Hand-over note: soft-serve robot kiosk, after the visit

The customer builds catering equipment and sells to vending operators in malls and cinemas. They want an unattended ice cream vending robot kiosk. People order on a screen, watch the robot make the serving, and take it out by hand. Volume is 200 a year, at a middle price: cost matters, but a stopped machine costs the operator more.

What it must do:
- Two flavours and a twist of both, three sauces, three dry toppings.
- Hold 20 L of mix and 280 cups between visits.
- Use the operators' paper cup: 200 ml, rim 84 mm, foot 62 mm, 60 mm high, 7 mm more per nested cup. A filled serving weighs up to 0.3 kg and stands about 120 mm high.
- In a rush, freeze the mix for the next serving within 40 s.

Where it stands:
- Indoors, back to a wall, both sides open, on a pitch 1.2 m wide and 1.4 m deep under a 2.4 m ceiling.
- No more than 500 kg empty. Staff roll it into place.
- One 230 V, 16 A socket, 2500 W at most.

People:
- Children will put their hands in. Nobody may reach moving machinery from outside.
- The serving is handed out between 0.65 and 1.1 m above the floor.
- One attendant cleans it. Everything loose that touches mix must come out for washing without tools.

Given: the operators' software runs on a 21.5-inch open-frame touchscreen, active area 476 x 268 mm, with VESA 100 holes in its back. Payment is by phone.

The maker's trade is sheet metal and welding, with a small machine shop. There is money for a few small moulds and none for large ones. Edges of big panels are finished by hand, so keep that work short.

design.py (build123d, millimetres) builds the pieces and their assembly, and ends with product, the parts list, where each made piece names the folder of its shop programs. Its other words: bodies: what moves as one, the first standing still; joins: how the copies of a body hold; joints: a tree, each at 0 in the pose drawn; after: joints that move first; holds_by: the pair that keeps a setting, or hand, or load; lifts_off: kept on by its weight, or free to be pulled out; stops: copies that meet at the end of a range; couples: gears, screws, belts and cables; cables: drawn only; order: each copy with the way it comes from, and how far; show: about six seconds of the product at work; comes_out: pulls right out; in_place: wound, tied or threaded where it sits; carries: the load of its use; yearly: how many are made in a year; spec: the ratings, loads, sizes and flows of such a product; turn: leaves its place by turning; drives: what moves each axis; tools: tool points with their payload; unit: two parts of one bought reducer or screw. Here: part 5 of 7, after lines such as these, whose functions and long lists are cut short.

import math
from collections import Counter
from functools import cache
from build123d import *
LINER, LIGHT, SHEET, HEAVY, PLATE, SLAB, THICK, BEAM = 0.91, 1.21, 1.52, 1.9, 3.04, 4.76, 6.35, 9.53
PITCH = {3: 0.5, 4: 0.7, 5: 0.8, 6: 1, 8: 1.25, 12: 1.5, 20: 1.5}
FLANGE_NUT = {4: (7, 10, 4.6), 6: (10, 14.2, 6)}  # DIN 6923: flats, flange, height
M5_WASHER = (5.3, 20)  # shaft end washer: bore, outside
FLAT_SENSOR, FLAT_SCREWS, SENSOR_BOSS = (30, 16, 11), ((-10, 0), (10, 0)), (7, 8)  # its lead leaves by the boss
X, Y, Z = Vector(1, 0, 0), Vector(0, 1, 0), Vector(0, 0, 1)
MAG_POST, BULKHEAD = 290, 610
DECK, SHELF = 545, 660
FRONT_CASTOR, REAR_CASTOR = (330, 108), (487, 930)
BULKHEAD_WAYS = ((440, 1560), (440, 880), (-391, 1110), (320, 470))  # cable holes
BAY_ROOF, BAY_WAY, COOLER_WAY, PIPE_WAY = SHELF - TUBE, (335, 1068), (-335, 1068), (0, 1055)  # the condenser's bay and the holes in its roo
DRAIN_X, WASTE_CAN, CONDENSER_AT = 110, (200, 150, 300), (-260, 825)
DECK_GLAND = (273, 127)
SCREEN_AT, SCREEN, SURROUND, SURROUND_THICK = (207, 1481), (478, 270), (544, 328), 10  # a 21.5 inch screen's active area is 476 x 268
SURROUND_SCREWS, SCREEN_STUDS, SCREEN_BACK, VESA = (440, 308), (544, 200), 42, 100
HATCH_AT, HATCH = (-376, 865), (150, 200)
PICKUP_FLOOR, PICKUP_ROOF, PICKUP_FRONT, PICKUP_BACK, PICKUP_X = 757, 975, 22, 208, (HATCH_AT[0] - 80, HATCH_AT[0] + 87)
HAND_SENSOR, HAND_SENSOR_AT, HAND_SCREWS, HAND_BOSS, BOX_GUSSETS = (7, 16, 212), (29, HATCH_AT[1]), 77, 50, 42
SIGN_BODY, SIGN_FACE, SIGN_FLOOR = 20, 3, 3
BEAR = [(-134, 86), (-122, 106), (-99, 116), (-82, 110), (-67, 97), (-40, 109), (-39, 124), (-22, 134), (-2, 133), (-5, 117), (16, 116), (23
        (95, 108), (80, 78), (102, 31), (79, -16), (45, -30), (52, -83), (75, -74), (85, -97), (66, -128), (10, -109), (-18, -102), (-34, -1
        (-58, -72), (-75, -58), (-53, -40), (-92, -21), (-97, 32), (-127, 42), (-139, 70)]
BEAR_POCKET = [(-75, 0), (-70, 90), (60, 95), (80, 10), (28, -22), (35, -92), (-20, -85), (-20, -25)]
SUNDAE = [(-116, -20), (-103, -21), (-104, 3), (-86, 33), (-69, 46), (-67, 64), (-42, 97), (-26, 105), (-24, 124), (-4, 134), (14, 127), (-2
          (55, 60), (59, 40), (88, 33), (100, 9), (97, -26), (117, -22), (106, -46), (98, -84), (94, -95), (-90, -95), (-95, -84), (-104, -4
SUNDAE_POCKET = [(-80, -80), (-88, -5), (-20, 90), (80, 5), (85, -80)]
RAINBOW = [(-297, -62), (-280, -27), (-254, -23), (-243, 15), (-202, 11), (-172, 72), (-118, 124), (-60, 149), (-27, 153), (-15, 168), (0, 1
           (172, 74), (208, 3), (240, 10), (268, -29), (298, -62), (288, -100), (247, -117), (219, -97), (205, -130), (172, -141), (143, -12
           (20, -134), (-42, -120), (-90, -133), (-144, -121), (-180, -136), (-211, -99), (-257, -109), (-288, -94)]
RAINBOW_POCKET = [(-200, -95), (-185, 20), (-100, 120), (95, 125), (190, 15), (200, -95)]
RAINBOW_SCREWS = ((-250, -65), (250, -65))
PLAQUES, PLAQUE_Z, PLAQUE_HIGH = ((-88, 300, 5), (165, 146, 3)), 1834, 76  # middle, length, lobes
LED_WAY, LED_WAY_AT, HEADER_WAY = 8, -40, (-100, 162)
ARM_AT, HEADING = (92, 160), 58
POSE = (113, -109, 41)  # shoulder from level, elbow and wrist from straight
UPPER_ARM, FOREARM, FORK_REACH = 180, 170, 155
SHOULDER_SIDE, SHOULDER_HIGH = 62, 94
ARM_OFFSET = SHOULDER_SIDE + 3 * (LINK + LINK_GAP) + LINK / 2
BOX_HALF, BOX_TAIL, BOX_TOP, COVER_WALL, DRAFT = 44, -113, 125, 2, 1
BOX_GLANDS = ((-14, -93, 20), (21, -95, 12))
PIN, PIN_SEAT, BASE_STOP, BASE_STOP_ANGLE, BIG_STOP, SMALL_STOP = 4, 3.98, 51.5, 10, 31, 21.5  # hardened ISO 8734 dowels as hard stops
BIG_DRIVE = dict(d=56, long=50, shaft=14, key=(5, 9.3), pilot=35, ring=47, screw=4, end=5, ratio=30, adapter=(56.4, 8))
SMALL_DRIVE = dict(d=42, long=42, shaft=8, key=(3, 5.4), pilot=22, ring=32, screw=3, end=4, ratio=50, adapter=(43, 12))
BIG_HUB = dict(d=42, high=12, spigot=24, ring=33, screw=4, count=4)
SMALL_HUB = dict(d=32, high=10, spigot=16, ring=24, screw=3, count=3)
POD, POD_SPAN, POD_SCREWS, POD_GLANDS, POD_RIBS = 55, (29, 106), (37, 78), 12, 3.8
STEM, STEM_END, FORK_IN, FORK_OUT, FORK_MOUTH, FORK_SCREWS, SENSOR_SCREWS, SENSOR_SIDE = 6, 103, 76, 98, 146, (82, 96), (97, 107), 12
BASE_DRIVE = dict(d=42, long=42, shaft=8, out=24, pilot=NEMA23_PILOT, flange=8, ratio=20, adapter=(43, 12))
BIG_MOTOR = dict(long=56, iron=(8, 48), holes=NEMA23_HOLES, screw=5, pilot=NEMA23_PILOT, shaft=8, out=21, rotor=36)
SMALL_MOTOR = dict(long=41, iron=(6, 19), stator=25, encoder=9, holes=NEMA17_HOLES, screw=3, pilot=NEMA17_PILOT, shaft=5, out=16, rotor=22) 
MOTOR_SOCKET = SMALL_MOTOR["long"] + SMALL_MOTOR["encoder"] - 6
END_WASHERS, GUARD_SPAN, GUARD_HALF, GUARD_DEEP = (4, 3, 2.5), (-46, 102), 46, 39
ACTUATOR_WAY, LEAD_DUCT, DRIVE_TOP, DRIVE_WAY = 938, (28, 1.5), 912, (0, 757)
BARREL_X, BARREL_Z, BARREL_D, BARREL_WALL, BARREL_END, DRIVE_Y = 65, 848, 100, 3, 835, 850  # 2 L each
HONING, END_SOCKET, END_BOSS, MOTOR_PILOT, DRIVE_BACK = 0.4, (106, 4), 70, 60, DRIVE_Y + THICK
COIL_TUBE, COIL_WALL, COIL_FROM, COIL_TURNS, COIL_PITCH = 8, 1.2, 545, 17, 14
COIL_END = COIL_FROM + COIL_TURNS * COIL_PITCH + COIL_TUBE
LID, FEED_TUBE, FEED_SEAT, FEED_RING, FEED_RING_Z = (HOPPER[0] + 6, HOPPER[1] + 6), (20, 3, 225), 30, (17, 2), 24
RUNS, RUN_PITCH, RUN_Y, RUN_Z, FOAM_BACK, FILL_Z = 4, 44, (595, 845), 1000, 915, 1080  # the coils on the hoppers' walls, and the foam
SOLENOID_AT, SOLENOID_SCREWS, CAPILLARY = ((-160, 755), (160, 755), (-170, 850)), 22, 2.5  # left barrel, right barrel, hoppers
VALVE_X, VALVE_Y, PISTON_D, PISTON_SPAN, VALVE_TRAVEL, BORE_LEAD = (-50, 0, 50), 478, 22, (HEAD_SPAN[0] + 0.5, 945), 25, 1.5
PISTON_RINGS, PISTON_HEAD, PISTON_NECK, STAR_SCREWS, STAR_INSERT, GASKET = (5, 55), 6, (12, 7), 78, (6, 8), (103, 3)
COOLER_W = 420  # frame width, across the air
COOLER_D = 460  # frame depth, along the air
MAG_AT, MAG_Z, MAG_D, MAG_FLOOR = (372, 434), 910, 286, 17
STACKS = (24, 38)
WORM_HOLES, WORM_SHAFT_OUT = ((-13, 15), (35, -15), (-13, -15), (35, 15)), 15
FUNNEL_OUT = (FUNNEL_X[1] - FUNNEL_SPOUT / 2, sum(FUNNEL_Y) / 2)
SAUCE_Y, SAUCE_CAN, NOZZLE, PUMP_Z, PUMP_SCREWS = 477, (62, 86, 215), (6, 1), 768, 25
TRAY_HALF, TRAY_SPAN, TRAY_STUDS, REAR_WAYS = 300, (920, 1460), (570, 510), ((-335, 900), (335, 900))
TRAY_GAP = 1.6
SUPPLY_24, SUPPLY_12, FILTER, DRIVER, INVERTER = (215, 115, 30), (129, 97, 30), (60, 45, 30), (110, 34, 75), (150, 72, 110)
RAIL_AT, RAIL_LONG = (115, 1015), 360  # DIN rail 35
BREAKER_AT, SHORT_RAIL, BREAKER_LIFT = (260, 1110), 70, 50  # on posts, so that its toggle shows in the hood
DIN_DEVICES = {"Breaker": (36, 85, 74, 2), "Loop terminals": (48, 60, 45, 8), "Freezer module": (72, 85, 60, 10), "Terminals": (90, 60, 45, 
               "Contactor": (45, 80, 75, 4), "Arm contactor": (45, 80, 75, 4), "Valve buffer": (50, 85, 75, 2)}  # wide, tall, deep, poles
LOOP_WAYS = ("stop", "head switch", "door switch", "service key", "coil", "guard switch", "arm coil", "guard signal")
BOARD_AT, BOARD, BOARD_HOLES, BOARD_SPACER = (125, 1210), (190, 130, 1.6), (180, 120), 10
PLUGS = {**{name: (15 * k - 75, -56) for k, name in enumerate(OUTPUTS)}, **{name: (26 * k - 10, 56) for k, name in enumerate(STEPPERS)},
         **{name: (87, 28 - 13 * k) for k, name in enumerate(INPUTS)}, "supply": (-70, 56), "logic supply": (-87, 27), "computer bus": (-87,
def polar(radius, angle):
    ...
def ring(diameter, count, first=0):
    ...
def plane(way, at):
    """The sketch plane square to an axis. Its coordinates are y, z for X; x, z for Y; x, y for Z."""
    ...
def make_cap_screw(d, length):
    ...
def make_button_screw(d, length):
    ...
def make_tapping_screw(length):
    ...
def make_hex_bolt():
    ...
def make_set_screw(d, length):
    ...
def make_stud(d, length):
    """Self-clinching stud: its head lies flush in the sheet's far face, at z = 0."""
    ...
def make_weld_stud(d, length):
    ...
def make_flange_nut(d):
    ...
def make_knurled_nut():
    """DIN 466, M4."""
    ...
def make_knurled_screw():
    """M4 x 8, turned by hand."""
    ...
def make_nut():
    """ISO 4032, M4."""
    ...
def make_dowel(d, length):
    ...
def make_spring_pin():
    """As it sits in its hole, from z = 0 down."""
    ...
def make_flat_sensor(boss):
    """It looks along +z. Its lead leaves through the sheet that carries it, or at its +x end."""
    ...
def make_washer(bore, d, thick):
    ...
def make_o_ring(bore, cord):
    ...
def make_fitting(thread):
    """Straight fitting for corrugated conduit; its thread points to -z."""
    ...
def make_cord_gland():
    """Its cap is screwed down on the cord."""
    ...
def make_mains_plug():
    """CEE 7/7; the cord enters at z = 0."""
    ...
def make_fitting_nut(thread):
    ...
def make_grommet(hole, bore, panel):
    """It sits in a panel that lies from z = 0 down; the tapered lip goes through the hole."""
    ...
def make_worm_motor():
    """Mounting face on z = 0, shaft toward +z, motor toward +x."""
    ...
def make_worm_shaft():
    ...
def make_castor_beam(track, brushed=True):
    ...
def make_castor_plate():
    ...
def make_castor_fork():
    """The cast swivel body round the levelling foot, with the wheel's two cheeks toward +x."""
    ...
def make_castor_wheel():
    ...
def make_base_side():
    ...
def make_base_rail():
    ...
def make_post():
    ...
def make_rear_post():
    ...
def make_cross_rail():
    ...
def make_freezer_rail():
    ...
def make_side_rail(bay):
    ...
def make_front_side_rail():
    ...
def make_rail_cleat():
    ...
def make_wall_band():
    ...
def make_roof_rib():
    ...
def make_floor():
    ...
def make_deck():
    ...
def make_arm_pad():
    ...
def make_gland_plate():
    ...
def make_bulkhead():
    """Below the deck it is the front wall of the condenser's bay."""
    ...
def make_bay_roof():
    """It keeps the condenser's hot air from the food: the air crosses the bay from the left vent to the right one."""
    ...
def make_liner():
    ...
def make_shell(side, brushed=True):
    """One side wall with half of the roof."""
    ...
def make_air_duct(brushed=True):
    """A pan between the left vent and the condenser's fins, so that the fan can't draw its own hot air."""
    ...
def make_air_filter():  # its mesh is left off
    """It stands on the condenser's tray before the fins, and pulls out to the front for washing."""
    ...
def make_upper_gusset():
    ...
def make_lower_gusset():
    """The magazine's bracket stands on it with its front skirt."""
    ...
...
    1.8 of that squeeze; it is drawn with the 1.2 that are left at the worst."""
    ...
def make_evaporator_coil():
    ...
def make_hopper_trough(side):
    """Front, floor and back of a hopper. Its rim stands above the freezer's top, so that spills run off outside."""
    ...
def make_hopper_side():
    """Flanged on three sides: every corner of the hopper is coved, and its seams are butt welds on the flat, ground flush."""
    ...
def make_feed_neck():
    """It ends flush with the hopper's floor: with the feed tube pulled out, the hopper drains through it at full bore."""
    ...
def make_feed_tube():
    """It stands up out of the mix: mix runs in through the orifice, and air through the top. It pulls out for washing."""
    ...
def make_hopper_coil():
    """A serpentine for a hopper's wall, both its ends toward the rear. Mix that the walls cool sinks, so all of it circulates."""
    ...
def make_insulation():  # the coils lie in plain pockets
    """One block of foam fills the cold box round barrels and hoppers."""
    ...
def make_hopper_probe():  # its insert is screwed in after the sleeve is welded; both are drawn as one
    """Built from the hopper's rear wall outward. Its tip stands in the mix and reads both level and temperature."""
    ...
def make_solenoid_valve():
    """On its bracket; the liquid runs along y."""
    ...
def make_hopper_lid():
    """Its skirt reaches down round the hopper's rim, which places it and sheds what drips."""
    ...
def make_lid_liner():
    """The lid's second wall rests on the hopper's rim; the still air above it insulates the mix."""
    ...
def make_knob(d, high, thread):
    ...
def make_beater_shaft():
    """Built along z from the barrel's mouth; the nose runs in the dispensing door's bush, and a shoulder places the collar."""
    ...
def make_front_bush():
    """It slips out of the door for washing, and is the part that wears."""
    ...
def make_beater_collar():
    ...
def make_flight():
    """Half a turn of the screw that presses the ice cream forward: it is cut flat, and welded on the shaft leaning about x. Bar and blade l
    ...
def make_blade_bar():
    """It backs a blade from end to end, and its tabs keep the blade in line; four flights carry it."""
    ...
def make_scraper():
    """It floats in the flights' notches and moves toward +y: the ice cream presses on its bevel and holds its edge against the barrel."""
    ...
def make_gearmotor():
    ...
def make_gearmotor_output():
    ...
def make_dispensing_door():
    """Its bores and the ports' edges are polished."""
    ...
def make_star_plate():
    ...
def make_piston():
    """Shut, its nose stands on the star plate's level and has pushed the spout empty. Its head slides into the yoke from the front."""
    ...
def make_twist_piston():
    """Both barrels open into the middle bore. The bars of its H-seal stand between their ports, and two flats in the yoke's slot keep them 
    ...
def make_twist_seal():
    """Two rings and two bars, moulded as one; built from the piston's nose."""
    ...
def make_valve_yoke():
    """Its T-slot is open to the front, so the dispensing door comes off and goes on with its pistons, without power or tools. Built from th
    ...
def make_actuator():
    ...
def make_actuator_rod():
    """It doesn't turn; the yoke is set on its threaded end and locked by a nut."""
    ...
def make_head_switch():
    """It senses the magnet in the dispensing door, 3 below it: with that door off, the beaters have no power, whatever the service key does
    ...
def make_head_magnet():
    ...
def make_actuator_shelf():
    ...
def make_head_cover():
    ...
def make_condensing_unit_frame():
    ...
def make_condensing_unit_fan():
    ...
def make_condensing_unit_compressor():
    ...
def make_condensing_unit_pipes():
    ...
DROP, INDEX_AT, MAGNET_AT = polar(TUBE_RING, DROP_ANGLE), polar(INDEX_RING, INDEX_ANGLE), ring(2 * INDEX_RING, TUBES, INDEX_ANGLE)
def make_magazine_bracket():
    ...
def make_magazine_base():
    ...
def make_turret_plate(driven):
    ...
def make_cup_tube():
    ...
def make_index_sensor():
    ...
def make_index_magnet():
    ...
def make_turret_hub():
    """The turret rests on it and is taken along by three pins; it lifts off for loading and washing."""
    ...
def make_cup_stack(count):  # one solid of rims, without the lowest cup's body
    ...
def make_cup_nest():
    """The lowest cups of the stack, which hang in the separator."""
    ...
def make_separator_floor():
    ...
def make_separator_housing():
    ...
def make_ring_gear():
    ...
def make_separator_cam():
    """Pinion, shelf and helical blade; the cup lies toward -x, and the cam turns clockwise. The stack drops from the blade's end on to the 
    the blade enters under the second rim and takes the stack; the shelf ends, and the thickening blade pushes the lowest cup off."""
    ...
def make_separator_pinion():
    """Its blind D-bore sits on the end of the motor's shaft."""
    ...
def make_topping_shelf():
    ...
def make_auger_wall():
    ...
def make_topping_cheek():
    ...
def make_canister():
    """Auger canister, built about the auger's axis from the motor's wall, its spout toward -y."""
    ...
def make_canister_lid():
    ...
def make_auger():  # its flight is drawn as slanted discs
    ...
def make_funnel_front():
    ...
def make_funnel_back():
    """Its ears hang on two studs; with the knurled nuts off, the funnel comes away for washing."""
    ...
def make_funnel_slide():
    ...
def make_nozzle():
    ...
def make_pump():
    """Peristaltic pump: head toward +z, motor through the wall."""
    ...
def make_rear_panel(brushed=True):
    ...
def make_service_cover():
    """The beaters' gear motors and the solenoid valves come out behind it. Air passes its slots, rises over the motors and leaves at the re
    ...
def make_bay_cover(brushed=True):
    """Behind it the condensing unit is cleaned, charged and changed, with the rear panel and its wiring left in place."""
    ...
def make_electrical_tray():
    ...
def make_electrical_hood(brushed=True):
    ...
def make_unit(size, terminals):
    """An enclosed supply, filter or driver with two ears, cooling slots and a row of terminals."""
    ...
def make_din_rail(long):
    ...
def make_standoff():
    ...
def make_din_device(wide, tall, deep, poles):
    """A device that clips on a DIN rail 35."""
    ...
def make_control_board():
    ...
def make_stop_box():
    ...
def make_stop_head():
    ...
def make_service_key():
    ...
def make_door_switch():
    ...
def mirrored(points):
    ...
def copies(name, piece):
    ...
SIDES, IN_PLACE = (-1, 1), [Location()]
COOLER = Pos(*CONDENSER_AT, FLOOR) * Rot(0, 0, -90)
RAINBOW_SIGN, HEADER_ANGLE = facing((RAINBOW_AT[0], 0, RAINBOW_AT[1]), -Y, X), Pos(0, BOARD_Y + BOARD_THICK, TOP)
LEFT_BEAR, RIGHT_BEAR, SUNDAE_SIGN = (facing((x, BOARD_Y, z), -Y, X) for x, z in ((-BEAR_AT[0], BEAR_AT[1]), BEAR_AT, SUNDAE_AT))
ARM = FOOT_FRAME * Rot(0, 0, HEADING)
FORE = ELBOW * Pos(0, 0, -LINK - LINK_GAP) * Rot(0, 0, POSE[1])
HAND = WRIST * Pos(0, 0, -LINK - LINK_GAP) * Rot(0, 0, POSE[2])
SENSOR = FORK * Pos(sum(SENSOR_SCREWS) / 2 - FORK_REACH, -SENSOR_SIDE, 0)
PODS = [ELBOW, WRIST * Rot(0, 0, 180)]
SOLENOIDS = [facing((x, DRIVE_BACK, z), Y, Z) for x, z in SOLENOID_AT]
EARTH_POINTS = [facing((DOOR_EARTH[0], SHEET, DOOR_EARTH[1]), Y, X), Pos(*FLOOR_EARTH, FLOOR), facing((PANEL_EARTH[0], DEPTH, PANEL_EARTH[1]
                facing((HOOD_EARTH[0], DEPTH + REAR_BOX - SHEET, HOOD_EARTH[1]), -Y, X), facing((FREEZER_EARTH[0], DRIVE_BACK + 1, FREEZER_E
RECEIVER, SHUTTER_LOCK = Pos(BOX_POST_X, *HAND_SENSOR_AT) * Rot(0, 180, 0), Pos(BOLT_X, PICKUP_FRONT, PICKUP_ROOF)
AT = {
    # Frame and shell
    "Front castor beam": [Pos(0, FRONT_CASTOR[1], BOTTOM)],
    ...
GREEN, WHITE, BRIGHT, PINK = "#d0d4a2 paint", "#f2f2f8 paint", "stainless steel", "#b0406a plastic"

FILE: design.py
def made(folder, material, finish):
    return {"folder": folder, "material": material, "finish": finish}


def bought(name, material, finish, grams, threads=(), **more):
    return {"bought": name, "material": material, "finish": finish, "grams": grams, **({"threads": list(threads)} if threads else {}), **more}


def standard(name):
    return {"bought": name, "finish": BRIGHT}


def threads(d, way, points, between, male=False):
    """Threads of a bought part, along an axis."""
    ends = lambda p: [list(plane(way, level).from_local_coords(p)) for level in between]
    return [{"male": male, "d": d, "pitch": PITCH[d], "from": ends(p)[0], "to": ends(p)[1]} for p in points]


def nut(d):
    return bought(f"serrated flange nut M{d}, class 8, zinc plated", "steel, class 8", "zinc steel", {4: 1.5, 6: 3.6}[d], threads(d, Z, [(0, 0)], (0, FLANGE_NUT[d][2])))


def fitting(d):
    return bought(f"split corrugated conduit fitting M{d} x 1.5 with strain relief", "PA6", "#f2f2f8 plastic", d - 6, threads(d, Z, [(0, 0)], (0, -7), True))

def fitting_nut(d):
    return bought(f"cable gland lock nut M{d} x 1.5", "brass C360", "nickel", {20: 6.3, 12: 2.8}[d], threads(d, Z, [(0, 0)], (-4, 0)))


def grommet(hole, bore, panel, grams):
    return bought(f"push-in rubber grommet for a {hole} mm hole, bore {bore}, {panel} mm panel", "rubber", "black rubber", grams, flexible=True)


def spring_pin():
    return bought("slotted spring pin ISO 8752 2.5 x 16, heavy duty, 4.38 kN in double shear", "spring steel", "blackened steel", 0.37, flexible=True)


def flat_sensor(name):
    return bought(name, "PBT-GF30", "black plastic", 14, threads(3, Z, FLAT_SCREWS, (0, 5.5)))


def curtain(end):
    return bought(f"through-beam light curtain 24 V, {end}, 206 mm high, range 0.1 to 1 m", "PC", "black plastic", 40, threads(3, X, [(0, -HAND_SCREWS), (0, HAND_SCREWS)], (0, 5.5)))


def worm_motor(rpm, torque, shaft=False):
    name = f"worm gear motor 24 V {rpm} rpm, {torque} N m, 58 x 40, shaft 8 mm, with Hall encoder"
    return bought(name, "steel C45", "steel", 14) if shaft else bought(name, "zinc", "zinc steel", 350, threads(4, Z, WORM_HOLES, (0, -7)))


CASTOR_NAME, HINGE_NAME = "levelling castor, wheel 75, plate 90 x 90, 500 kg", "lift-off flag hinge for welding, 16 x 100, 90 kg a pair"
COOLER_NAME, LOCK_NAME = "refrigeration condensing unit R290, 230 V, 28 cm3, 1200 W at -23 C", "flush quarter-turn cabinet lock, keyed, with detents"
SCREEN_NAME, STOP_NAME = "open-frame touchscreen 21.5 inch, 12 V 25 W", "boxed emergency stop button with lugs, 2 NC, 24 V 6 A"
LEAD_NAME = "lead screw stepper motor 17 x 40, Tr8 x 8, 235 long, 0.4 N m, 24 V 1.2 A"
SHOULDER_NAME = "closed-loop stepper motor NEMA 23, 1.2 N m, 24 V 3 A, with power-off brake 1 N m and battery-backed multi-turn absolute encoder"
JOINT_NAME = "closed-loop stepper motor NEMA 17, short stator, 0.18 N m, 24 V 1.5 A, with power-off brake 0.14 N m and battery-backed multi-turn absolute encoder"
BIG_GEARBOX_NAME, SMALL_GEARBOX_NAME = "planetary gearbox 56, 30:1, 20 N m, keyed shaft 14", "planetary gearbox 42, 50:1, 7 N m, keyed shaft 8"
BASE_GEARBOX_NAME = "planetary gearbox 42, 20:1, 5 N m, square flange 56, shaft 8 with a flat"
GEARMOTOR_NAME = "brushless planetary gear motor 230 V 750 W, flange 80 motor and 16:1, 180 rpm, 36 N m, totally enclosed, with thermal cut-out"
ACTUATOR_NAME = "captive stepper linear actuator NEMA 17, 24 V 1 A, stroke 25, 200 N, with end switch"
CANISTER_NAME, STOP_PIN_NAME = "topping canister 2 L with auger and lid", "dowel pin ISO 8734, 4 m6 x 14, hardened to 60 HRC"
SERVICE_KEY_NAME = "boxed key switch with lugs, spring return, 1 NO, 24 V 6 A"
BOLT_NAME = "solenoid bolt lock 24 V 8 W, stroke 10, pull 5 N, locked without power"

if __name__ == "__main__":
    assembly = Compound(children=[
        *copies("Front castor beam", make_castor_beam(FRONT_CASTOR[0])),  # Front castor beam
        *copies("Rear castor beam", make_castor_beam(REAR_CASTOR[0])),  # Rear castor beam
        *copies("Base side", make_base_side()),  # Base side
        *copies("Base rail", make_base_rail()),  # Base rail
        *copies("Floor", make_floor()),  # Floor
        *copies("Post", make_post()),  # Post
        *copies("Rear post", make_rear_post()),  # Rear post
        *copies("Cross rail", make_cross_rail()),  # Cross rail
        *copies("Deck", make_deck()),  # Deck
        *copies("Arm pad", make_arm_pad()),  # Arm pad
        *copies("Gland plate", make_gland_plate()),  # Gland plate
        *copies("Front side rail", make_front_side_rail()),  # Front side rail
        *copies("Middle side rail", make_side_rail(1)),  # Middle side rail
        *copies("Rear side rail", make_side_rail(2)),  # Rear side rail
        *copies("Rail cleat", make_rail_cleat()),  # Rail cleat
        *copies("Freezer rail", make_freezer_rail()),  # Freezer rail
        *copies("Wall band", make_wall_band()),  # Wall band
        *copies("Bulkhead", make_bulkhead()),  # Bulkhead
        *copies("Bay roof", make_bay_roof()),  # Bay roof
        *copies("Liner", make_liner()),  # Liner
        *copies("Roof rib", make_roof_rib()),  # Roof rib
        *copies("Left shell", make_shell(-1)),  # Left shell
        *copies("Right shell", make_shell(1)),  # Right shell
        *copies("Air duct", make_air_duct()),  # Air duct
        *copies("Upper gusset", make_upper_gusset()),  # Upper gusset
        *copies("Lower gusset", make_lower_gusset()),  # Lower gusset
        *copies("Rear gusset", make_rear_gusset()),  # Rear gusset
        *copies("Lock keeper", make_lock_keeper()),  # Lock keeper
        *copies("Topping cheek", make_topping_cheek()),  # Topping cheek
        *copies("Topping shelf", make_topping_shelf()),  # Topping shelf
        *copies("Auger wall", make_auger_wall()),  # Auger wall
        *copies("Hinge pad", make_hinge_pad()),  # Hinge pad
        *copies("Hinge pin half", make_hinge_half(-1)),  # Hinge pin half
        *copies("Castor plate", make_castor_plate()),  # Castor plate
        *copies("Castor fork", make_castor_fork()),  # Castor fork
        *copies("Castor wheel", make_castor_wheel()),  # Castor wheel
        *copies("Castor bolt, thread lock", make_hex_bolt()),  # Castor bolt, thread lock
        *copies("Floor stud", make_stud(6, 12)),  # Floor stud
        *copies("Cooler frame", make_condensing_unit_frame()),  # Cooler frame
        *copies("Cooler fan", make_condensing_unit_fan()),  # Cooler fan
        *copies("Compressor", make_condensing_unit_compressor()),  # Compressor
        *copies("Cooler pipes", make_condensing_unit_pipes()),  # Cooler pipes
        *copies("Cooler nut", make_flange_nut(6)),  # Cooler nut
        *copies("Air filter", make_air_filter()),  # Air filter
        *copies("Earth stud", make_stud(6, 12)),  # Earth stud
        *copies("Freezer earth stud", make_weld_stud(6, 12)),  # Freezer earth stud
        *copies("Earth tag", make_earth_tag()),  # Earth tag
        *copies("Earth nut", make_flange_nut(6)),  # Earth nut
        *copies("Waste can", make_can(*WASTE_CAN, second_hose=True)),  # Waste can
        *copies("Waste switch", make_flat_sensor(True)),  # Waste switch
        *copies("Waste switch screw", make_button_screw(3, 6)),  # Waste switch screw
        *copies("Drip tray", make_drip_tray()),  # Drip tray
        *copies("Lamp", make_lamp()),  # Lamp
        *copies("Lamp screw", make_button_screw(3, 6)),  # Lamp screw
        *copies("Door switch", make_door_switch()),  # Door switch
        *copies("Door switch screw", make_button_screw(3, 6)),  # Door switch screw
        *copies("Stop box", make_stop_box()),  # Stop box
        *copies("Stop head", make_stop_head()),  # Stop head
        *copies("Service box", make_stop_box()),  # Service box
        *copies("Service key", make_service_key()),  # Service key
        *copies("Stop box screw", make_tapping_screw(13)),  # Stop box screw
        *copies("Header stud", make_stud(6, 12)),  # Header stud
        *copies("Header angle", make_header_angle()),  # Header angle
        *copies("Header nut", make_flange_nut(6)),  # Header nut
        *copies("Header board", make_header_board()),  # Header board
        *copies("Header screw", make_cap_screw(4, 12)),  # Header screw
        *copies("Left bear body", make_sign_body(BEAR, BEAR_POCKET)),  # Left bear body
        *copies("Right bear body", make_sign_body(mirrored(BEAR), mirrored(BEAR_POCKET))),  # Right bear body
        *copies("Sundae body", make_sign_body(SUNDAE, SUNDAE_POCKET)),  # Sundae body
        *copies("Left bear face", make_sign_face(BEAR)),  # Left bear face
        *copies("Right bear face", make_sign_face(BEAR)),  # Right bear face
        *copies("Sundae face", make_sign_face(SUNDAE)),  # Sundae face
        *copies("Long plaque", make_plaque(*PLAQUES[0][1:])),  # Long plaque
        *copies("Short plaque", make_plaque(*PLAQUES[1][1:])),  # Short plaque
        *copies("LED panel", make_led_panel()),  # LED panel
        *copies("Door face", make_door_face()),  # Door face
        *copies("Door rim", make_door_rim()),  # Door rim
        *copies("Top ledge", make_top_ledge()),  # Top ledge
        *copies("Side ledge", make_side_ledge()),  # Side ledge
        *copies("Bottom ledge", make_bottom_ledge()),  # Bottom ledge
        *copies("Door seal", make_door_seal()),  # Door seal
        *copies("Door stile", make_door_stile()),  # Door stile
        *copies("Door stiffener", make_door_stiffener()),  # Door stiffener
        *copies("Door lug", make_door_lug()),  # Door lug
        *copies("Switch target", make_switch_target()),  # Switch target
        *copies("Hinge socket half", make_hinge_half(1)),  # Hinge socket half
        *copies("Shutter bracket", make_shutter_bracket()),  # Shutter bracket
        *copies("Bead stud", make_stud(4, 30)),  # Bead stud
        *copies("Hatch stud", make_stud(4, 30)),  # Hatch stud
        *copies("Screen stud", make_stud(4, 15)),  # Screen stud
        *copies("Speaker stud", make_stud(4, 15)),  # Speaker stud
        *copies("Window reveal", make_window_reveal()),  # Window reveal
        *copies("Window", make_window()),  # Window
        *copies("Window gasket", make_window_gasket()),  # Window gasket
        *copies("Glazing bead", make_glazing_bead()),  # Glazing bead
        *copies("Bead nut", make_flange_nut(4)),  # Bead nut
        *copies("Screen surround", make_screen_surround()),  # Screen surround
        *copies("Surround screw", make_button_screw(3, 6)),  # Surround screw
        *copies("Screen case", make_screen_case()),  # Screen case
        *copies("Screen glass", make_screen_glass()),  # Screen glass
        *copies("Screen gasket", make_screen_gasket()),  # Screen gasket
        *copies("Screen nut", make_flange_nut(4)),  # Screen nut
        *copies("Computer", make_computer()),  # Computer
        *copies("Computer screw", make_cap_screw(4, 8)),  # Computer screw
        *copies("Speaker", make_speaker()),  # Speaker
        *copies("Speaker nut", make_flange_nut(4)),  # Speaker nut
        *copies("Lock body", make_lock_body()),  # Lock body
        *copies("Lock spindle", make_lock_spindle()),  # Lock spindle
        *copies("Lock nut", make_lock_nut()),  # Lock nut
        *copies("Lock body screw, thread lock", make_button_screw(4, 8)),  # Lock body screw, thread lock
        *copies("Lock cam", make_lock_cam()),  # Lock cam
        *copies("Cam washer", make_washer(*M5_WASHER, END_WASHERS[1])),  # Cam washer
        *copies("Lock screw, thread lock", make_button_screw(5, 12)),  # Lock screw, thread lock
        *copies("Hatch plate", make_hatch_plate()),  # Hatch plate
        *copies("Pickup box", make_pickup_box()),  # Pickup box
        *copies("Box post", make_box_post()),  # Box post
        *copies("Box roof", make_box_roof()),  # Box roof
        *copies("Box gusset", make_box_gusset()),  # Box gusset
        *copies("Wing guide", make_wing_guide()),  # Wing guide
        *copies("Hand sensor", make_hand_sensor()),  # Hand sensor
        *copies("Hand sensor screw", make_button_screw(3, 6)),  # Hand sensor screw
        *copies("Hand receiver", make_hand_sensor(receiver=True)),  # Hand receiver
        *copies("Receiver screw", make_button_screw(3, 8)),  # Receiver screw
        *copies("Pickup sensor", make_flat_sensor(True)),  # Pickup sensor
        *copies("Guard switch", make_flat_sensor(False)),  # Guard switch
        *copies("Box sensor screw", make_button_screw(3, 6)),  # Box sensor screw
        *copies("Shutter lock", make_shutter_lock()),  # Shutter lock
        *copies("Shutter bolt", make_shutter_bolt()),  # Shutter bolt
        *copies("Box roof screw, thread lock", make_button_screw(3, 8)),  # Box roof screw, thread lock
        *copies("Shutter", make_shutter()),  # Shutter
        *copies("Shutter wing", make_shutter_wing()),  # Shutter wing
        *copies("Wing edge", make_wing_edge()),  # Wing edge
        *copies("Shutter edge", make_shutter_edge()),  # Shutter edge
        *copies("Shutter guide", make_shutter_guide()),  # Shutter guide
        *copies("Hatch nut", make_flange_nut(4)),  # Hatch nut
        *copies("Shutter motor", make_lead_motor()),  # Shutter motor
        *copies("Lead screw", make_lead_screw()),  # Lead screw
        *copies("Lead nut", make_lead_nut()),  # Lead nut
        *copies("Lifter", make_lifter()),  # Lifter
        *copies("Shutter motor screw, thread lock", make_cap_screw(3, 8)),  # Shutter motor screw, thread lock
        *copies("Lead nut screw, thread lock", make_button_screw(3, 6)),  # Lead nut screw, thread lock
        *copies("Rainbow body", make_sign_body(RAINBOW, RAINBOW_POCKET, RAINBOW_SCREWS)),  # Rainbow body
        *copies("Rainbow face", make_sign_face(RAINBOW)),  # Rainbow face
        *copies("Rainbow screw", make_button_screw(4, 10)),  # Rainbow screw
        *copies("Foot", make_foot()),  # Foot
        *copies("Foot screw, thread lock", make_cap_screw(5, 10)),  # Foot screw, thread lock
        *copies("Bearing housing", make_bearing_housing()),  # Bearing housing
        *copies("Housing screw, thread lock", make_button_screw(4, 16)),  # Housing screw, thread lock
        *copies("Base stop pin", make_dowel(PIN, 14)),  # Base stop pin
        *copies("Bearing outer ring", make_bearing_ring(True)),  # Bearing outer ring
        *copies("Bearing inner ring", make_bearing_ring(False)),  # Bearing inner ring
        *copies("Spindle", make_spindle()),  # Spindle
        *copies("Bearing spacer", make_bearing_spacer()),  # Bearing spacer
        *copies("Key", make_key()),  # Key
        *copies("Big pulley", make_big_pulley()),  # Big pulley
        *copies("Spindle washer", make_washer(6.4, 30, END_WASHERS[0])),  # Spindle washer
        *copies("Spindle screw, thread lock", make_cap_screw(6, 16)),  # Spindle screw, thread lock
        *copies("Motor plate", make_motor_plate()),  # Motor plate
        *copies("Motor plate screw, thread lock", make_button_screw(4, 12)),  # Motor plate screw, thread lock
        *copies("Base gearbox", make_gearbox(BASE_DRIVE, SMALL_MOTOR)),  # Base gearbox
        *copies("Base sun", make_sun(SMALL_MOTOR)),  # Base sun
        *copies("Base output", make_base_output()),  # Base output
        *copies("Base gearbox screw, thread lock", make_button_screw(5, 12)),  # Base gearbox screw, thread lock
        *copies("Base motor", make_small_motor()),  # Base motor
        *copies("Base rotor", make_rotor(SMALL_MOTOR)),  # Base rotor
        *copies("Base motor screw, thread lock", make_cap_screw(3, 50)),  # Base motor screw, thread lock
        *copies("Small pulley", make_small_pulley()),  # Small pulley
        *copies("Pulley set screw, thread lock", make_set_screw(4, 5)),  # Pulley set screw, thread lock
        *copies("Belt", make_belt()),  # Belt
        *copies("Belt guard", make_belt_guard()),  # Belt guard
        *copies("Guard screw", make_button_screw(4, 8)),  # Guard screw
        *copies("Turntable", make_turntable()),  # Turntable
        *copies("Turntable screw, thread lock", make_cap_screw(4, 20)),  # Turntable screw, thread lock
        *copies("Table pin", make_spring_pin()),  # Table pin
        *copies("Deck fitting", make_fitting(20)),  # Deck fitting
        *copies("Shoulder plate", make_shoulder_plate()),  # Shoulder plate
        *copies("Shoulder plate screw, thread lock", make_cap_screw(4, 16)),  # Shoulder plate screw, thread lock
        *copies("Shoulder gearbox", make_gearbox(BIG_DRIVE, BIG_MOTOR)),  # Shoulder gearbox
        *copies("Shoulder sun", make_sun(BIG_MOTOR)),  # Shoulder sun
        *copies("Shoulder motor", make_big_motor()),  # Shoulder motor
        *copies("Shoulder rotor", make_rotor(BIG_MOTOR)),  # Shoulder rotor
        *copies("Shoulder motor screw, thread lock", make_cap_screw(5, 12)),  # Shoulder motor screw, thread lock
        *copies("Shoulder output", make_output(BIG_DRIVE, BIG_HUB, BIG_MOTOR)),  # Shoulder output
        *copies("Shoulder gearbox screw, thread lock", make_cap_screw(4, 12)),  # Shoulder gearbox screw, thread lock
        *copies("Stop pin", make_dowel(PIN, 14)),  # Stop pin
        *copies("Base cover", make_base_cover()),  # Base cover
        *copies("Base cover screw", make_button_screw(3, 8)),  # Base cover screw
        *copies("Base cover fitting", make_fitting(20)),  # Base cover fitting
        *copies("Small fitting", make_fitting(12)),  # Small fitting
        *copies("Fitting nut", make_fitting_nut(20)),  # Fitting nut
        *copies("Small fitting nut", make_fitting_nut(12)),  # Small fitting nut
        *copies("Upper link", make_upper_link()),  # Upper link
        *copies("Shoulder hub", make_hub(BIG_HUB, BIG_DRIVE)),  # Shoulder hub
        *copies("Shoulder hub screw, thread lock", make_cap_screw(4, 20)),  # Shoulder hub screw, thread lock
        *copies("Hub pin", make_spring_pin()),  # Hub pin
        *copies("Shoulder washer", make_washer(*M5_WASHER, END_WASHERS[1])),  # Shoulder washer
        *copies("Shoulder end screw, thread lock", make_cap_screw(5, 12)),  # Shoulder end screw, thread lock
        *copies("Joint gearbox", make_gearbox(SMALL_DRIVE, SMALL_MOTOR)),  # Joint gearbox
        *copies("Joint sun", make_sun(SMALL_MOTOR)),  # Joint sun
        *copies("Joint motor", make_small_motor()),  # Joint motor
        *copies("Joint rotor", make_rotor(SMALL_MOTOR)),  # Joint rotor
        *copies("Tie screw, thread lock", make_cap_screw(3, 50)),  # Tie screw, thread lock
        *copies("Joint output", make_output(SMALL_DRIVE, SMALL_HUB, SMALL_MOTOR)),  # Joint output
        *copies("Joint gearbox screw, thread lock", make_cap_screw(3, 10)),  # Joint gearbox screw, thread lock
        *copies("Motor cover", make_motor_cover()),  # Motor cover
        *copies("Motor cover screw", make_cap_screw(3, 10)),  # Motor cover screw
        *copies("Joint hub", make_hub(SMALL_HUB, SMALL_DRIVE)),  # Joint hub
        *copies("Joint hub screw, thread lock", make_cap_screw(3, 16)),  # Joint hub screw, thread lock
        *copies("Joint washer", make_washer(4.3, 12, END_WASHERS[2])),  # Joint washer
        *copies("Joint end screw, thread lock", make_cap_screw(4, 12)),  # Joint end screw, thread lock
        *copies("Forearm", make_forearm()),  # Forearm
        *copies("Wrist link", make_wrist_link()),  # Wrist link
        *copies("Cup fork", make_cup_fork()),  # Cup fork
        *copies("Fork screw, thread lock", make_cap_screw(3, 10)),  # Fork screw, thread lock
        *copies("Cup sensor", make_cup_sensor()),  # Cup sensor
        *copies("Sensor screw", make_cap_screw(3, 10)),  # Sensor screw
        *copies("Freezer plate", make_freezer_plate()),  # Freezer plate
        *copies("Plinth strip", make_plinth_strip()),  # Plinth strip
        *copies("Runner", make_runner()),  # Runner
        *copies("Freezer floor", make_freezer_floor()),  # Freezer floor
        *copies("Pan rim", make_pan_rim()),  # Pan rim
        *copies("Pipe collar", make_pipe_collar()),  # Pipe collar
        *copies("Pan spigot", make_pan_spigot()),  # Pan spigot
        *copies("Freezer post", make_freezer_post()),  # Freezer post
        *copies("Freezer front", make_freezer_front()),  # Freezer front
        *copies("Freezer side", make_freezer_side()),  # Freezer side
        *copies("Freezer top", make_freezer_top()),  # Freezer top
        *copies("Drive plate", make_drive_plate()),  # Drive plate
        *copies("Foam wall", make_foam_wall()),  # Foam wall
        *copies("Lead duct", make_lead_duct()),  # Lead duct
        *copies("Barrel", make_barrel()),  # Barrel
        *copies("Barrel end", make_barrel_end()),  # Barrel end
        *copies("Probe block", make_probe_block()),  # Probe block
        *copies("Barrel probe", make_barrel_probe()),  # Barrel probe
        *copies("Shaft seal", make_shaft_seal()),  # Shaft seal
        *copies("Evaporator coil", make_evaporator_coil()),  # Evaporator coil
        *copies("Insulation", make_insulation()),  # Insulation
        *copies("Left hopper trough", make_hopper_trough(-1)),  # Left hopper trough
        *copies("Right hopper trough", make_hopper_trough(1)),  # Right hopper trough
        *copies("Hopper side", make_hopper_side()),  # Hopper side
        *copies("Feed neck", make_feed_neck()),  # Feed neck
        *copies("Feed tube", make_feed_tube()),  # Feed tube
        *copies("Feed ring", make_o_ring(*FEED_RING)),  # Feed ring
        *copies("Hopper coil", make_hopper_coil()),  # Hopper coil
        *copies("Hopper probe", make_hopper_probe()),  # Hopper probe
        *copies("Solenoid valve", make_solenoid_valve()),  # Solenoid valve
        *copies("Solenoid screw", make_button_screw(4, 8)),  # Solenoid screw
        *copies("Hopper lid", make_hopper_lid()),  # Hopper lid
        *copies("Lid liner", make_lid_liner()),  # Lid liner
        *copies("Lid stud", make_weld_stud(5, 12)),  # Lid stud
        *copies("Lid knob", make_knob(25, 17, 5)),  # Lid knob
        *copies("Actuator shelf", make_actuator_shelf()),  # Actuator shelf
        *copies("Door stud", make_weld_stud(8, 35)),  # Door stud
        *copies("Head switch stud", make_weld_stud(4, 20)),  # Head switch stud
        *copies("Head switch", make_head_switch()),  # Head switch
        *copies("Head switch nut, thread lock", make_nut()),  # Head switch nut, thread lock
        *copies("Gear motor", make_gearmotor()),  # Gear motor
        *copies("Gear motor output", make_gearmotor_output()),  # Gear motor output
        *copies("Gear motor screw, thread lock", make_cap_screw(6, 16)),  # Gear motor screw, thread lock
        *copies("Beater shaft", make_beater_shaft()),  # Beater shaft
        *copies("Beater collar", make_beater_collar()),  # Beater collar
        *copies("Flight", make_flight()),  # Flight
        *copies("Blade bar", make_blade_bar()),  # Blade bar
        *copies("Scraper", make_scraper()),  # Scraper
        *copies("Dispensing door", make_dispensing_door()),  # Dispensing door
        *copies("Head magnet", make_head_magnet()),  # Head magnet
        *copies("Front bush", make_front_bush()),  # Front bush
        *copies("Door gasket", make_o_ring(*GASKET)),  # Door gasket
        *copies("Hand nut", make_knob(36, 24, 8)),  # Hand nut
        *copies("Piston", make_piston()),  # Piston
        *copies("Twist piston", make_twist_piston()),  # Twist piston
        *copies("Piston ring", make_o_ring(18, 2)),  # Piston ring
        *copies("Twist seal", make_twist_seal()),  # Twist seal
        *copies("Star plate", make_star_plate()),  # Star plate
        *copies("Star plate insert", make_washer(4, *STAR_INSERT)),  # Star plate insert
        *copies("Star plate screw", make_knurled_screw()),  # Star plate screw
        *copies("Valve actuator", make_actuator()),  # Valve actuator
        *copies("Actuator rod", make_actuator_rod()),  # Actuator rod
        *copies("Valve yoke", make_valve_yoke()),  # Valve yoke
        *copies("Yoke nut, thread lock", make_nut()),  # Yoke nut, thread lock
        *copies("Actuator screw, thread lock", make_cap_screw(3, 8)),  # Actuator screw, thread lock
        *copies("Head cover", make_head_cover()),  # Head cover
        *copies("Head cover screw", make_button_screw(3, 6)),  # Head cover screw
        *copies("Freezer bolt", make_cap_screw(6, 16)),  # Freezer bolt
        *copies("Freezer nut", make_flange_nut(6)),  # Freezer nut
        *copies("Magazine bracket", make_magazine_bracket()),  # Magazine bracket
        *copies("Bracket screw", make_tapping_screw(13)),  # Bracket screw
        *copies("Turret motor", make_worm_motor()),  # Turret motor
        *copies("Turret shaft", make_worm_shaft()),  # Turret shaft
        *copies("Turret motor screw", make_button_screw(4, 8)),  # Turret motor screw
        *copies("Turret hub", make_turret_hub()),  # Turret hub
        *copies("Turret pin", make_spring_pin()),  # Turret pin
        *copies("Hub set screw, thread lock", make_set_screw(4, 10)),  # Hub set screw, thread lock
        *copies("Magazine base", make_magazine_base()),  # Magazine base
        *copies("Magazine base screw", make_button_screw(4, 12)),  # Magazine base screw
        *copies("Turret plate", make_turret_plate(True)),  # Turret plate
        *copies("Index magnet", make_index_magnet()),  # Index magnet
        *copies("Index sensor", make_index_sensor()),  # Index sensor
        *copies("Index sensor nut", make_flange_nut(6)),  # Index sensor nut
        *copies("Turret top plate", make_turret_plate(False)),  # Turret top plate
        *copies("Cup tube", make_cup_tube()),  # Cup tube
        *copies("Short cup stack", make_cup_stack(STACKS[0])),  # Short cup stack
        *copies("Tall cup stack", make_cup_stack(STACKS[1])),  # Tall cup stack
        *copies("Cup nest", make_cup_nest()),  # Cup nest
        *copies("Separator floor", make_separator_floor()),  # Separator floor
        *copies("Separator housing", make_separator_housing()),  # Separator housing
        *copies("Ring gear", make_ring_gear()),  # Ring gear
        *copies("Separator cam", make_separator_cam()),  # Separator cam
        *copies("Separator pinion", make_separator_pinion()),  # Separator pinion
        *copies("Separator motor", make_worm_motor()),  # Separator motor
        *copies("Separator shaft", make_worm_shaft()),  # Separator shaft
        *copies("Separator motor screw", make_button_screw(4, 8)),  # Separator motor screw
        *copies("Separator screw", make_cap_screw(4, 65)),  # Separator screw
        *copies("Canister", make_canister()),  # Canister
        *copies("Canister lid", make_canister_lid()),  # Canister lid
        *copies("Auger", make_auger()),  # Auger
        *copies("Canister screw", make_button_screw(5, 8)),  # Canister screw
        *copies("Auger motor", make_worm_motor()),  # Auger motor
        *copies("Auger shaft", make_worm_shaft()),  # Auger shaft
        *copies("Auger motor screw", make_button_screw(4, 8)),  # Auger motor screw
        *copies("Funnel stud", make_stud(4, 15)),  # Funnel stud
        *copies("Funnel back", make_funnel_back()),  # Funnel back
        *copies("Funnel front", make_funnel_front()),  # Funnel front
        *copies("Funnel slide", make_funnel_slide()),  # Funnel slide
        *copies("Funnel nut", make_knurled_nut()),  # Funnel nut
        *copies("Nozzle", make_nozzle()),  # Nozzle
        *copies("Sauce can", make_can(*SAUCE_CAN)),  # Sauce can
        *copies("Sauce pump", make_pump()),  # Sauce pump
        *copies("Pump screw", make_tapping_screw(13)),  # Pump screw
        *copies("Plate grommet", make_grommet(20, 15, PLATE)),  # Plate grommet
        *copies("Roof grommet", make_grommet(20, 15, SHEET)),  # Roof grommet
        *copies("Sheet grommet", make_grommet(20, 15, SHEET)),  # Sheet grommet
        *copies("Roof plug", make_grommet(20, 0, SHEET)),  # Roof plug
        *copies("Bulkhead grommet", make_grommet(30, 24, SHEET)),  # Bulkhead grommet
        *copies("Harness grommet", make_grommet(50, 42, SHEET)),  # Harness grommet
        *copies("Rear panel", make_rear_panel()),  # Rear panel

        *copies("Rear panel screw", make_tapping_screw(13)),  # Rear panel screw
        *copies("Service cover", make_service_cover()),  # Service cover
        *copies("Service cover screw", make_tapping_screw(13)),  # Service cover screw
        *copies("Bay cover", make_bay_cover()),  # Bay cover
        *copies("Bay cover screw", make_tapping_screw(13)),  # Bay cover screw
        *copies("Mains plug", make_mains_plug()),  # Mains plug
        *copies("Cord gland", make_cord_gland()),  # Cord gland
        *copies("Tray stud", make_stud(6, 15)),  # Tray stud
        *copies("Tray washer", make_washer(6.4, 12, TRAY_GAP)),  # Tray washer
        *copies("Electrical tray", make_electrical_tray()),  # Electrical tray
        *copies("Tray nut", make_flange_nut(6)),  # Tray nut
        *copies("Motion supply", make_unit(SUPPLY_24, 9)),  # Motion supply
        *copies("Logic supply", make_unit(SUPPLY_12, 7)),  # Logic supply
        *copies("Mains filter", make_unit(FILTER, 5)),  # Mains filter
        *copies("Arm driver", make_unit(DRIVER, 12)),  # Arm driver
        *copies("Beater inverter", make_unit(INVERTER, 10)),  # Beater inverter
        *copies("Unit screw", make_button_screw(4, 8)),  # Unit screw
        *copies("DIN rail", make_din_rail(RAIL_LONG)),  # DIN rail
        *copies("Breaker post", make_standoff()),  # Breaker post
        *copies("Breaker rail", make_din_rail(SHORT_RAIL)),  # Breaker rail
        *copies("Breaker rail screw", make_button_screw(4, 8)),  # Breaker rail screw
        *copies("Breaker", make_din_device(*DIN_DEVICES["Breaker"])),  # Breaker
        *copies("Contactor", make_din_device(*DIN_DEVICES["Contactor"])),  # Contactor
        *copies("Arm contactor", make_din_device(*DIN_DEVICES["Arm contactor"])),  # Arm contactor
        *copies("Valve buffer", make_din_device(*DIN_DEVICES["Valve buffer"])),  # Valve buffer
        *copies("Freezer module", make_din_device(*DIN_DEVICES["Freezer module"])),  # Freezer module
        *copies("Compressor relay", make_din_device(*DIN_DEVICES["Compressor relay"])),  # Compressor relay
        *copies("Terminals", make_din_device(*DIN_DEVICES["Terminals"])),  # Terminals
        *copies("Loop rail", make_din_rail(SHORT_RAIL)),  # Loop rail
        *copies("Loop terminals", make_din_device(*DIN_DEVICES["Loop terminals"])),  # Loop terminals
        *copies("Board spacer", make_washer(3.2, 6, BOARD_SPACER)),  # Board spacer
        *copies("Control board", make_control_board()),  # Control board
        *copies("Board screw", make_cap_screw(3, 16)),  # Board screw
        *copies("Electrical hood", make_electrical_hood()),  # Electrical hood
        *copies("Hood screw", make_tapping_screw(13)),  # Hood screw
    ])


def every(*names):
    """Copies by name: all of a piece, or one by its number."""
    return [c for n in names for c in ([f"{n}-{k + 1}" for k in range(len(AT[n]))] if n in AT else [n])]


def some(name, *numbers):
    return [f"{name}-{k}" for k in numbers]


def share(k, *names, of=2):
    """The copies that belong to the k-th of several equal units."""
    return [c for n in names for c in every(n)[k * len(AT[n]) // of:(k + 1) * len(AT[n]) // of]]


def join(kind, these, those):
    """Each of these to its own of those, in order."""
    these, those = (every(n) if isinstance(n, str) else n for n in (these, those))
    count = max(len(these), len(those))
    return [[these[k * len(these) // count], those[k * len(those) // count], kind] for k in range(count)]


def welds(*couples):
    return [j for these, those in couples for j in join("weld", these, those)]


def spot(frame, *local):
    return [round(v, 3) for v in (frame * Pos(*local or (0, 0, 0))).position]


def way_of(frame, local=Z):
    return [round(v, 6) for v in (Location((0, 0, 0), frame.orientation) * Pos(local)).position]


def hinge(name, on, frame, limits=None, pose=0, **more):
    return {"name": name, "type": "hinge", "on": on, "moves": name, "at": spot(frame), "axis": way_of(frame), **({"range": [v - pose for v in limits]} if limits else {}), **more}


def slide(name, on, frame, travel):
    return {"name": name, "type": "slide", "on": on, "moves": name, "at": spot(frame), "axis": way_of(frame), "range": [0, travel]}


def drive(joint, fixed, moving, rated, peak, speed, brake=False):
    return {"joint": joint, "by": [fixed, moving], "rated": rated, "peak": peak, "speed": speed, "brake": brake}


def first(*names):
    return {"put": every(*names)}


def put(way, travel, *names):
    return {"put": every(*names), "from": list(way), "travel": travel}


def lead_in(path, *names):
    return {"put": every(*names), "path": [list(move) for move in path]}


def in_turn(way, travel, *names):
    return [put(way, travel, n) for n in names]


def group(name, *steps):
    return {"group": name, "steps": [s for step in steps for s in (step if isinstance(step, list) else [step])]}


def joint_steps(k, pod, link, name):
    """A geared motor with its cover on one link, and the next link on its output."""
    up, down, own = way_of(pod), way_of(pod, -Z), lambda *names: share(k, *names)
    return [put(down, 20, *some("Stop pin", 3 + 2 * k, 4 + 2 * k)), put(up, 45, *own("Joint gearbox", "Joint sun", "Joint output")), put(down, 20, *own("Joint gearbox screw, thread lock")),
            put(up, 25, *own("Joint motor", "Joint rotor")), put(up, 55, *own("Tie screw, thread lock")),
            group(f"{name} cover", first(*own("Motor cover")), put(up, 15, *some("Small fitting", 2 + 2 * k, 3 + 2 * k)), put(down, 85, *some("Small fitting nut", 2 + 2 * k, 3 + 2 * k))),
            put(up, 70, f"@{name} cover"), put(way_of(pod, Y), 15, *own("Motor cover screw")),
            group(name, first(link), put(down, 20, *own("Joint hub")), put(down, 25, *own("Joint hub screw, thread lock"), f"Hub pin-{k + 2}")),
            put(down, 30, f"@{name}"), *in_turn(down, 20, *own("Joint washer", "Joint end screw, thread lock"))]


def earth_steps(k):
    return in_turn(way_of(EARTH_POINTS[k - 1]), 15, f"Earth tag-{k + 1}", f"Earth nut-{k + 1}")


def beater_steps(k):
    own = lambda *names: share(k, *names)
    flights, bars, scrapers = own("Flight"), own("Blade bar"), own("Scraper")
    return [group(f"beater {k + 1}", first(*own("Beater shaft")), put(X, 20, *flights[::2]), put(-X, 20, *flights[1::2]), put(Y, 80, *own("Beater collar")), put(X, 20, bars[0]), put(-X, 20, bars[1]),
                  put(X, 20, scrapers[0]), put(-X, 20, scrapers[1]), put(Y, 70, *own("Shaft seal"))),
            put(-Y, 400, f"@beater {k + 1}")]


def barrel_steps(k):
    own = lambda *names: share(k, *names)
    return [group(f"barrel {k + 1}", first(*own("Barrel")), put(-Y, 280, *own("Evaporator coil")), put(Y, 20, *own("Barrel end")), put(Z, 20, *own("Feed neck")), put(-Z, 20, *own("Probe block"))),
            put(Y, 330, f"@barrel {k + 1}")]


def hopper_steps(k):
    """The pull-out feed tube and the lid."""
    own = lambda *names: share(k, *names)
    return [group(f"feed tube {k + 1}", first(*own("Feed tube")), put(-Z, 30, *own("Feed ring"))), lead_in([250 * Z, -900 * Y], f"@feed tube {k + 1}"),
            group(f"lid {k + 1}", first(*own("Hopper lid")), put(-Z, 15, *own("Lid liner")), *in_turn(Z, 15, *own("Lid stud", "Lid knob"))), lead_in([10 * Z, -900 * Y], f"@lid {k + 1}")]


def sign_steps(name, panel):
    return group(name, first(f"{name} body"), put(-Y, 25, f"LED panel-{panel}"), put(-Y, 10, f"{name} face"))


def station(x, y):
    """The arm's heading and reach for a point."""
    x, y = x - ARM_AT[0], y - ARM_AT[1]
    out = math.sqrt(x * x + y * y - ARM_OFFSET ** 2)
    return math.degrees(math.atan2(y, x) % math.tau - math.atan2(ARM_OFFSET, out)), out


def reach(heading, out, z):
    """The joint values that hold the fork level, elbow up."""
    u, v = out - FORK_REACH, z - STEM - SHOULDER_HIGH - DECK
    elbow = -math.acos((u * u + v * v - UPPER_ARM ** 2 - FOREARM ** 2) / (2 * UPPER_ARM * FOREARM))
    shoulder = math.atan2(v, u) - math.atan2(FOREARM * math.sin(elbow), UPPER_ARM + FOREARM * math.cos(elbow))
    angles = zip(("base", "shoulder", "elbow", "wrist"), (heading, *map(math.degrees, (shoulder, elbow, -shoulder - elbow))), (HEADING, *POSE))
    return {name: round(a - pose, 1) for name, a, pose in angles}


CUP_DROP, OUTLET, TOPPINGS, PICKUP = station(MAG_AT[0] + DROP[0], MAG_AT[1] + DROP[1]), station(0, VALVE_Y), station(*FUNNEL_OUT), station(HATCH_AT[0] + 11, 135)
FOLDED, PICKUP_Z, SET_DOWN_Z = (270, 715), PICKUP_FLOOR + 50, PICKUP_FLOOR + 17
DOOR_STUDS = ("Bead stud", "Hatch stud", "Screen stud", "Speaker stud")
LEDGES = ("Top ledge", "Side ledge", "Bottom ledge")
DOOR_FITTINGS = ("Door face", "Door rim", *LEDGES, "Door stile", "Door stiffener", "Door lug", "Switch target", "Hinge socket half", "Shutter bracket", *DOOR_STUDS, "Window reveal", "Window", "Window gasket",
                 "Glazing bead", "Bead nut", "Screen surround", "Surround screw", "Screen case", "Screen glass", "Screen gasket", "Screen nut", "Computer", "Computer screw", "Speaker", "Speaker nut",
                 "Lock body", "Lock nut", "Lock body screw, thread lock", "Hatch plate", "Pickup box", "Shutter guide", "Hatch nut", "Shutter motor", "Shutter motor screw, thread lock", "Rainbow body", "Rainbow face",
                 "Rainbow screw", "LED panel-4", "Door seal", "Box gusset", "Hand sensor", "Hand sensor screw", "Wing guide", "Pickup sensor", "Guard switch", "Box sensor screw",
                 "Box post", "Box roof", "Hand receiver", "Receiver screw", "Shutter lock", "Box roof screw, thread lock", "Earth stud-1", "Earth tag-2", "Earth nut-2")
JOINT_FIXED = ("Joint gearbox", "Joint motor", "Tie screw, thread lock", "Joint gearbox screw, thread lock", "Motor cover", "Motor cover screw")
JOINT_MOVING = ("Joint output", "Joint hub", "Joint hub screw, thread lock", "Joint washer", "Joint end screw, thread lock")
LEFT_POSTS, RIGHT_POSTS = some("Post", 1, 3, 5) + ["Rear post-1"], some("Post", 2, 4, 6) + ["Rear post-2"]
SIDE_RAILS = [[f"{bay} side rail-{k}" for bay in ("Front", "Middle", "Rear")] for k in (1, 2)]
TROUGHS = ["Left hopper trough-1", "Right hopper trough-1"]
PISTON_SETS = [["Piston-1", *some("Piston ring", 2, 1)], ["Twist piston-1", "Piston ring-5", "Twist seal-1"], ["Piston-2", *some("Piston ring", 4, 3)]]  # each piston with its upper and its lower seal


def bends(d, *points, body="frame"):
    """Straight runs between corner points, each corner rounded."""
    points, through = [Vector(p) for p in points], []
    for k, (a, b) in enumerate(zip(points, points[1:])):
        way, bend = (b - a).normalized(), min(4 * d, 0.45 * (b - a).length)
        through += [(a + way * bend * (k > 0), way), (b - way * bend * (k < len(points) - 2), way)]
    return [[body, [round(v, 1) for v in p], [round(v, 3) for v in way]] for p, way in through]


def cable(d, *points, finish="black rubber", body="frame"):
    return {"d": d, "finish": finish, "through": bends(d, *points, body=body)}


def passes(*places):
    """Places on the arm: body, frame, and a point and direction in that frame."""
    return [[body, spot(frame, *p), way_of(frame, Vector(way).normalized())] for body, frame, p, way in places]


def backward(through):
    return [[body, p, [-v for v in way]] for body, p, way in reversed(through)]


def lead(d, through):
    return {"d": d, "finish": "black rubber", "through": through}


def conduit(d, through):
    return {"d": d, "finish": "#f2f2f8 plastic", "through": through}


def terminal(name, size, count, k, copy=0):
    return spot(AT[name][copy], (k + 0.5 - count / 2) * 8, 5 - size[1] / 2, size[2] - 5)


def pole(name, k, side):
    wide, tall, deep, poles = DIN_DEVICES[name]
    return spot(AT[name][0], (k + 0.5) * wide / poles - wide / 2, side * 0.38 * tall, 0.65 * deep - 6)


def loop(name, side=1):
    return pole("Loop terminals", LOOP_WAYS.index(name), side)


def plug(name):
    return spot(AT["Control board"][0], *PLUGS[name], BOARD[2])


def jumper(a, b, lane=1205):
    """A lead between two terminals under the hood."""
    return cable(4, a, (a[0], lane, a[2]), (b[0], lane, b[2]), b)


def field(d, start, side, slot, *points, lane=1205):
    """From a terminal down to one of the rear panel's two ways, and on through the cabinet."""
    x, z = (c + v for c, v in zip(REAR_WAYS[side], polar(16, 32 * slot) if slot >= 0 else polar(7, 60 * slot)))
    return cable(d, start, (start[0], lane, start[2]), (start[0], lane, z), (x, lane, z), (x, 1075, z), *points)


def through_wall(way, k, count):
    x, z = (c + v for c, v in zip(BULKHEAD_WAYS[way], polar(8, 360 * k / count)))
    return (x, BULKHEAD + 70, z), (x, BULKHEAD - 22, z)


def into_bay(k):
    """Down through the roof of the condenser's bay."""
    x, y = (c + v for c, v in zip(BAY_WAY, polar(14, 45 * k)))
    return (x, y, BAY_ROOF + 90), (x, y, BAY_ROOF - 70)


def motor_lead(motor, back=25):
    """The last two points of a worm motor's lead."""
    return spot(motor, 100 + back, 0, -16.5), spot(motor, 94, 0, -16.5)


SUPPLY_24_AT_POLE, SUPPLY_12_AT_POLE = (lambda k: terminal("Motion supply", SUPPLY_24, 9, k)), (lambda k: terminal("Logic supply", SUPPLY_12, 7, k))
DRIVER_POLE, INVERTER_POLE = (lambda n, k: terminal("Arm driver", DRIVER, 12, k, n)), (lambda n, k: terminal("Beater inverter", INVERTER, 10, k, n))
COMPUTER_SOCKET, HARNESS_X, IN_DUCT = (SCREEN_AT[0] + 67, SCREEN_BACK + 14, SCREEN_AT[1]), [497 - 4.5 * k for k in range(7)], ring(8, 4, -90)
DOOR_LOOPS = [[["frame", [x - 45, 150, 1560], [0, -1, 0]], ["frame", [x, 100, 1500], [0, 0, -1]], ["frame", [x, 72, 1350], [0, -1, 0]], ["door", [x + 5, 42, 1470], [0, 0, 1]]] for x in HARNESS_X]
RECEIVER_LEAD = [spot(RECEIVER, HAND_SENSOR[0] / 2, 0, -HAND_SENSOR[2] / 2 - up) for up in (300, SENSOR_BOSS[1])]
SIGN_LEADS = [(spot(sign, 0, LED_WAY_AT, -35), spot(sign, 0, LED_WAY_AT, 12), spot(sign, 0, 0, SIGN_FLOOR + 1.5)) for sign in (LEFT_BEAR, RIGHT_BEAR, SUNDAE_SIGN, RAINBOW_SIGN)]
CONDUITS = [  # deck to base (447 long: it leans back, for slack over the base's range), base to elbow, elbow to wrist (236 long), wrist to the cup sensor (215 long: it bends on R22 at the wrist's ends)
    passes(("frame", Location(), (*DECK_GLAND, DECK + SLAB + 10), Z), ("frame", Location(), (DECK_GLAND[0] + 70, DECK_GLAND[1] + 80, DECK + 105), (0.2, 0.5, 1)),
           ("base", ARM, (135, -150, 178), (-1, 0.3, 0.4)), ("base", ARM, (*BOX_GLANDS[0][:2], BOX_TOP + 32), -Z), ("base", ARM, (*BOX_GLANDS[0][:2], BOX_TOP + 10), -Z)),
    passes(("base", ARM, (*BOX_GLANDS[1][:2], BOX_TOP + 5), Z), ("base", ARM, (21, -135, 205), (-0.4, -0.2, 1)),
           ("shoulder", PODS[0], (-POD_GLANDS, 0, POD_SPAN[1] + 50), -Z), ("shoulder", PODS[0], (-POD_GLANDS, 0, POD_SPAN[1] + 5), -Z)),
    passes(*[("shoulder", PODS[0], (POD_GLANDS, 0, POD_SPAN[1] + z), Z) for z in (5, 16)], ("elbow", FORE, (FOREARM / 2, 8, POD_SPAN[1] + 76), X),
           *[("elbow", PODS[1], (POD_GLANDS, 0, POD_SPAN[1] + z), -Z) for z in (16, 5)]),
    passes(("elbow", PODS[1], (-POD_GLANDS, 0, POD_SPAN[1] + 5), Z), ("wrist", HAND, (60, 0, POD_SPAN[1] + 48), (1, 0, -0.7)), ("wrist", SENSOR, (0, -12, -8), Y))]
COIL_FOOT, VALVE_LINE, MANIFOLD, LINK_Y, RUN_END = BARREL_Z - (BARREL_D + COIL_TUBE) / 2, DRIVE_BACK + 14, (243, 985), 900, RUN_Y[1]
LIQUID_END, SUCTION_END = (PIPE_WAY[0] - 6, MANIFOLD[1], DRIVE_WAY[1] + 18), (DRIVE_WAY[0], COIL_END - COIL_TUBE / 2, DRIVE_WAY[1])
UNDER_COVER = passes(("base", ARM, (*BOX_GLANDS[0][:2], BOX_TOP - 10), -Z), ("base", ARM, (3.5, -94, BOX_TOP - 27), X), ("base", ARM, (*BOX_GLANDS[1][:2], BOX_TOP - 10), Z))


def earth(point, *lead):
    """A green wire that ends in one of the earth tags."""
    return [*lead, spot(point, 45, 0, 2.8), spot(point, 22, 0, 2.8)]


def copper(d, *points):
    return cable(d, *points, finish="copper")


def cooler_line(d, side, z, x, *points):
    """From one of the condensing unit's two stubs up through the bay's roof and the pan's collar."""
    start = spot(COOLER, side * (COOLER_W / 2 - 13), COOLER_D / 2, z)
    return copper(d, start, (start[0] + 70, *start[1:]), (x, PIPE_WAY[1], DECK - 40), *points)


def barrel_lines(k):
    """Liquid to a barrel's valve, the capillary on to the front of its coil, and the coil's outlet."""
    side, z, x, front = SIDES[k], SOLENOID_AT[k][1], BARRELS[k][0], COIL_FROM + COIL_TUBE / 2
    return [copper(6, LIQUID_END, (side * MANIFOLD[0], MANIFOLD[1], z), (side * MANIFOLD[0], VALVE_LINE, z), spot(SOLENOIDS[k], 0, side * 32, 14)),
            copper(CAPILLARY, spot(SOLENOIDS[k], 0, -side * 32, 14), (side * 9, VALVE_LINE, z), (side * 9, front, z), (x, front, z), (x, front, COIL_FOOT - COIL_TUBE / 2)),
            copper(COIL_TUBE, SUCTION_END, (x, SUCTION_END[1], COIL_FOOT - COIL_TUBE / 2))]


def to_door(d, k, start, slot, *points):
    inside = field(d, start, 1, slot, (440, 1040 - 12 * k, 1560), *through_wall(0, k, 9))
    return lead(d, inside["through"] + DOOR_LOOPS[k] + bends(d, (HARNESS_X[k] + 5, 50, 1495), *points, body="door"))


def arm_lead(n, start, onward, d=4):
    """From under the hood, below the deck, and up the first conduit."""
    x, y = (c + v for c, v in zip(DECK_GLAND, ring(8, 4, 45)[n]))
    return lead(d, field(d, start, 1, 4 + n, *into_bay(2 + n), *through_wall(3, n, 5), (x, 300, 470), (x, y, 470), (x, y, DECK - 12), lane=1233)["through"] + CONDUITS[0] + onward)


def into_motor(pod, side, body):
    """Each lead's plug passes the cover's hole into the socket straight below it, and the split fitting closes round the leads."""
    return bends(4, spot(pod, side * POD_GLANDS, 0, POD_SPAN[1]), spot(pod, side * POD_GLANDS, 0, SMALL_DRIVE["long"] + MOTOR_SOCKET), body=body)
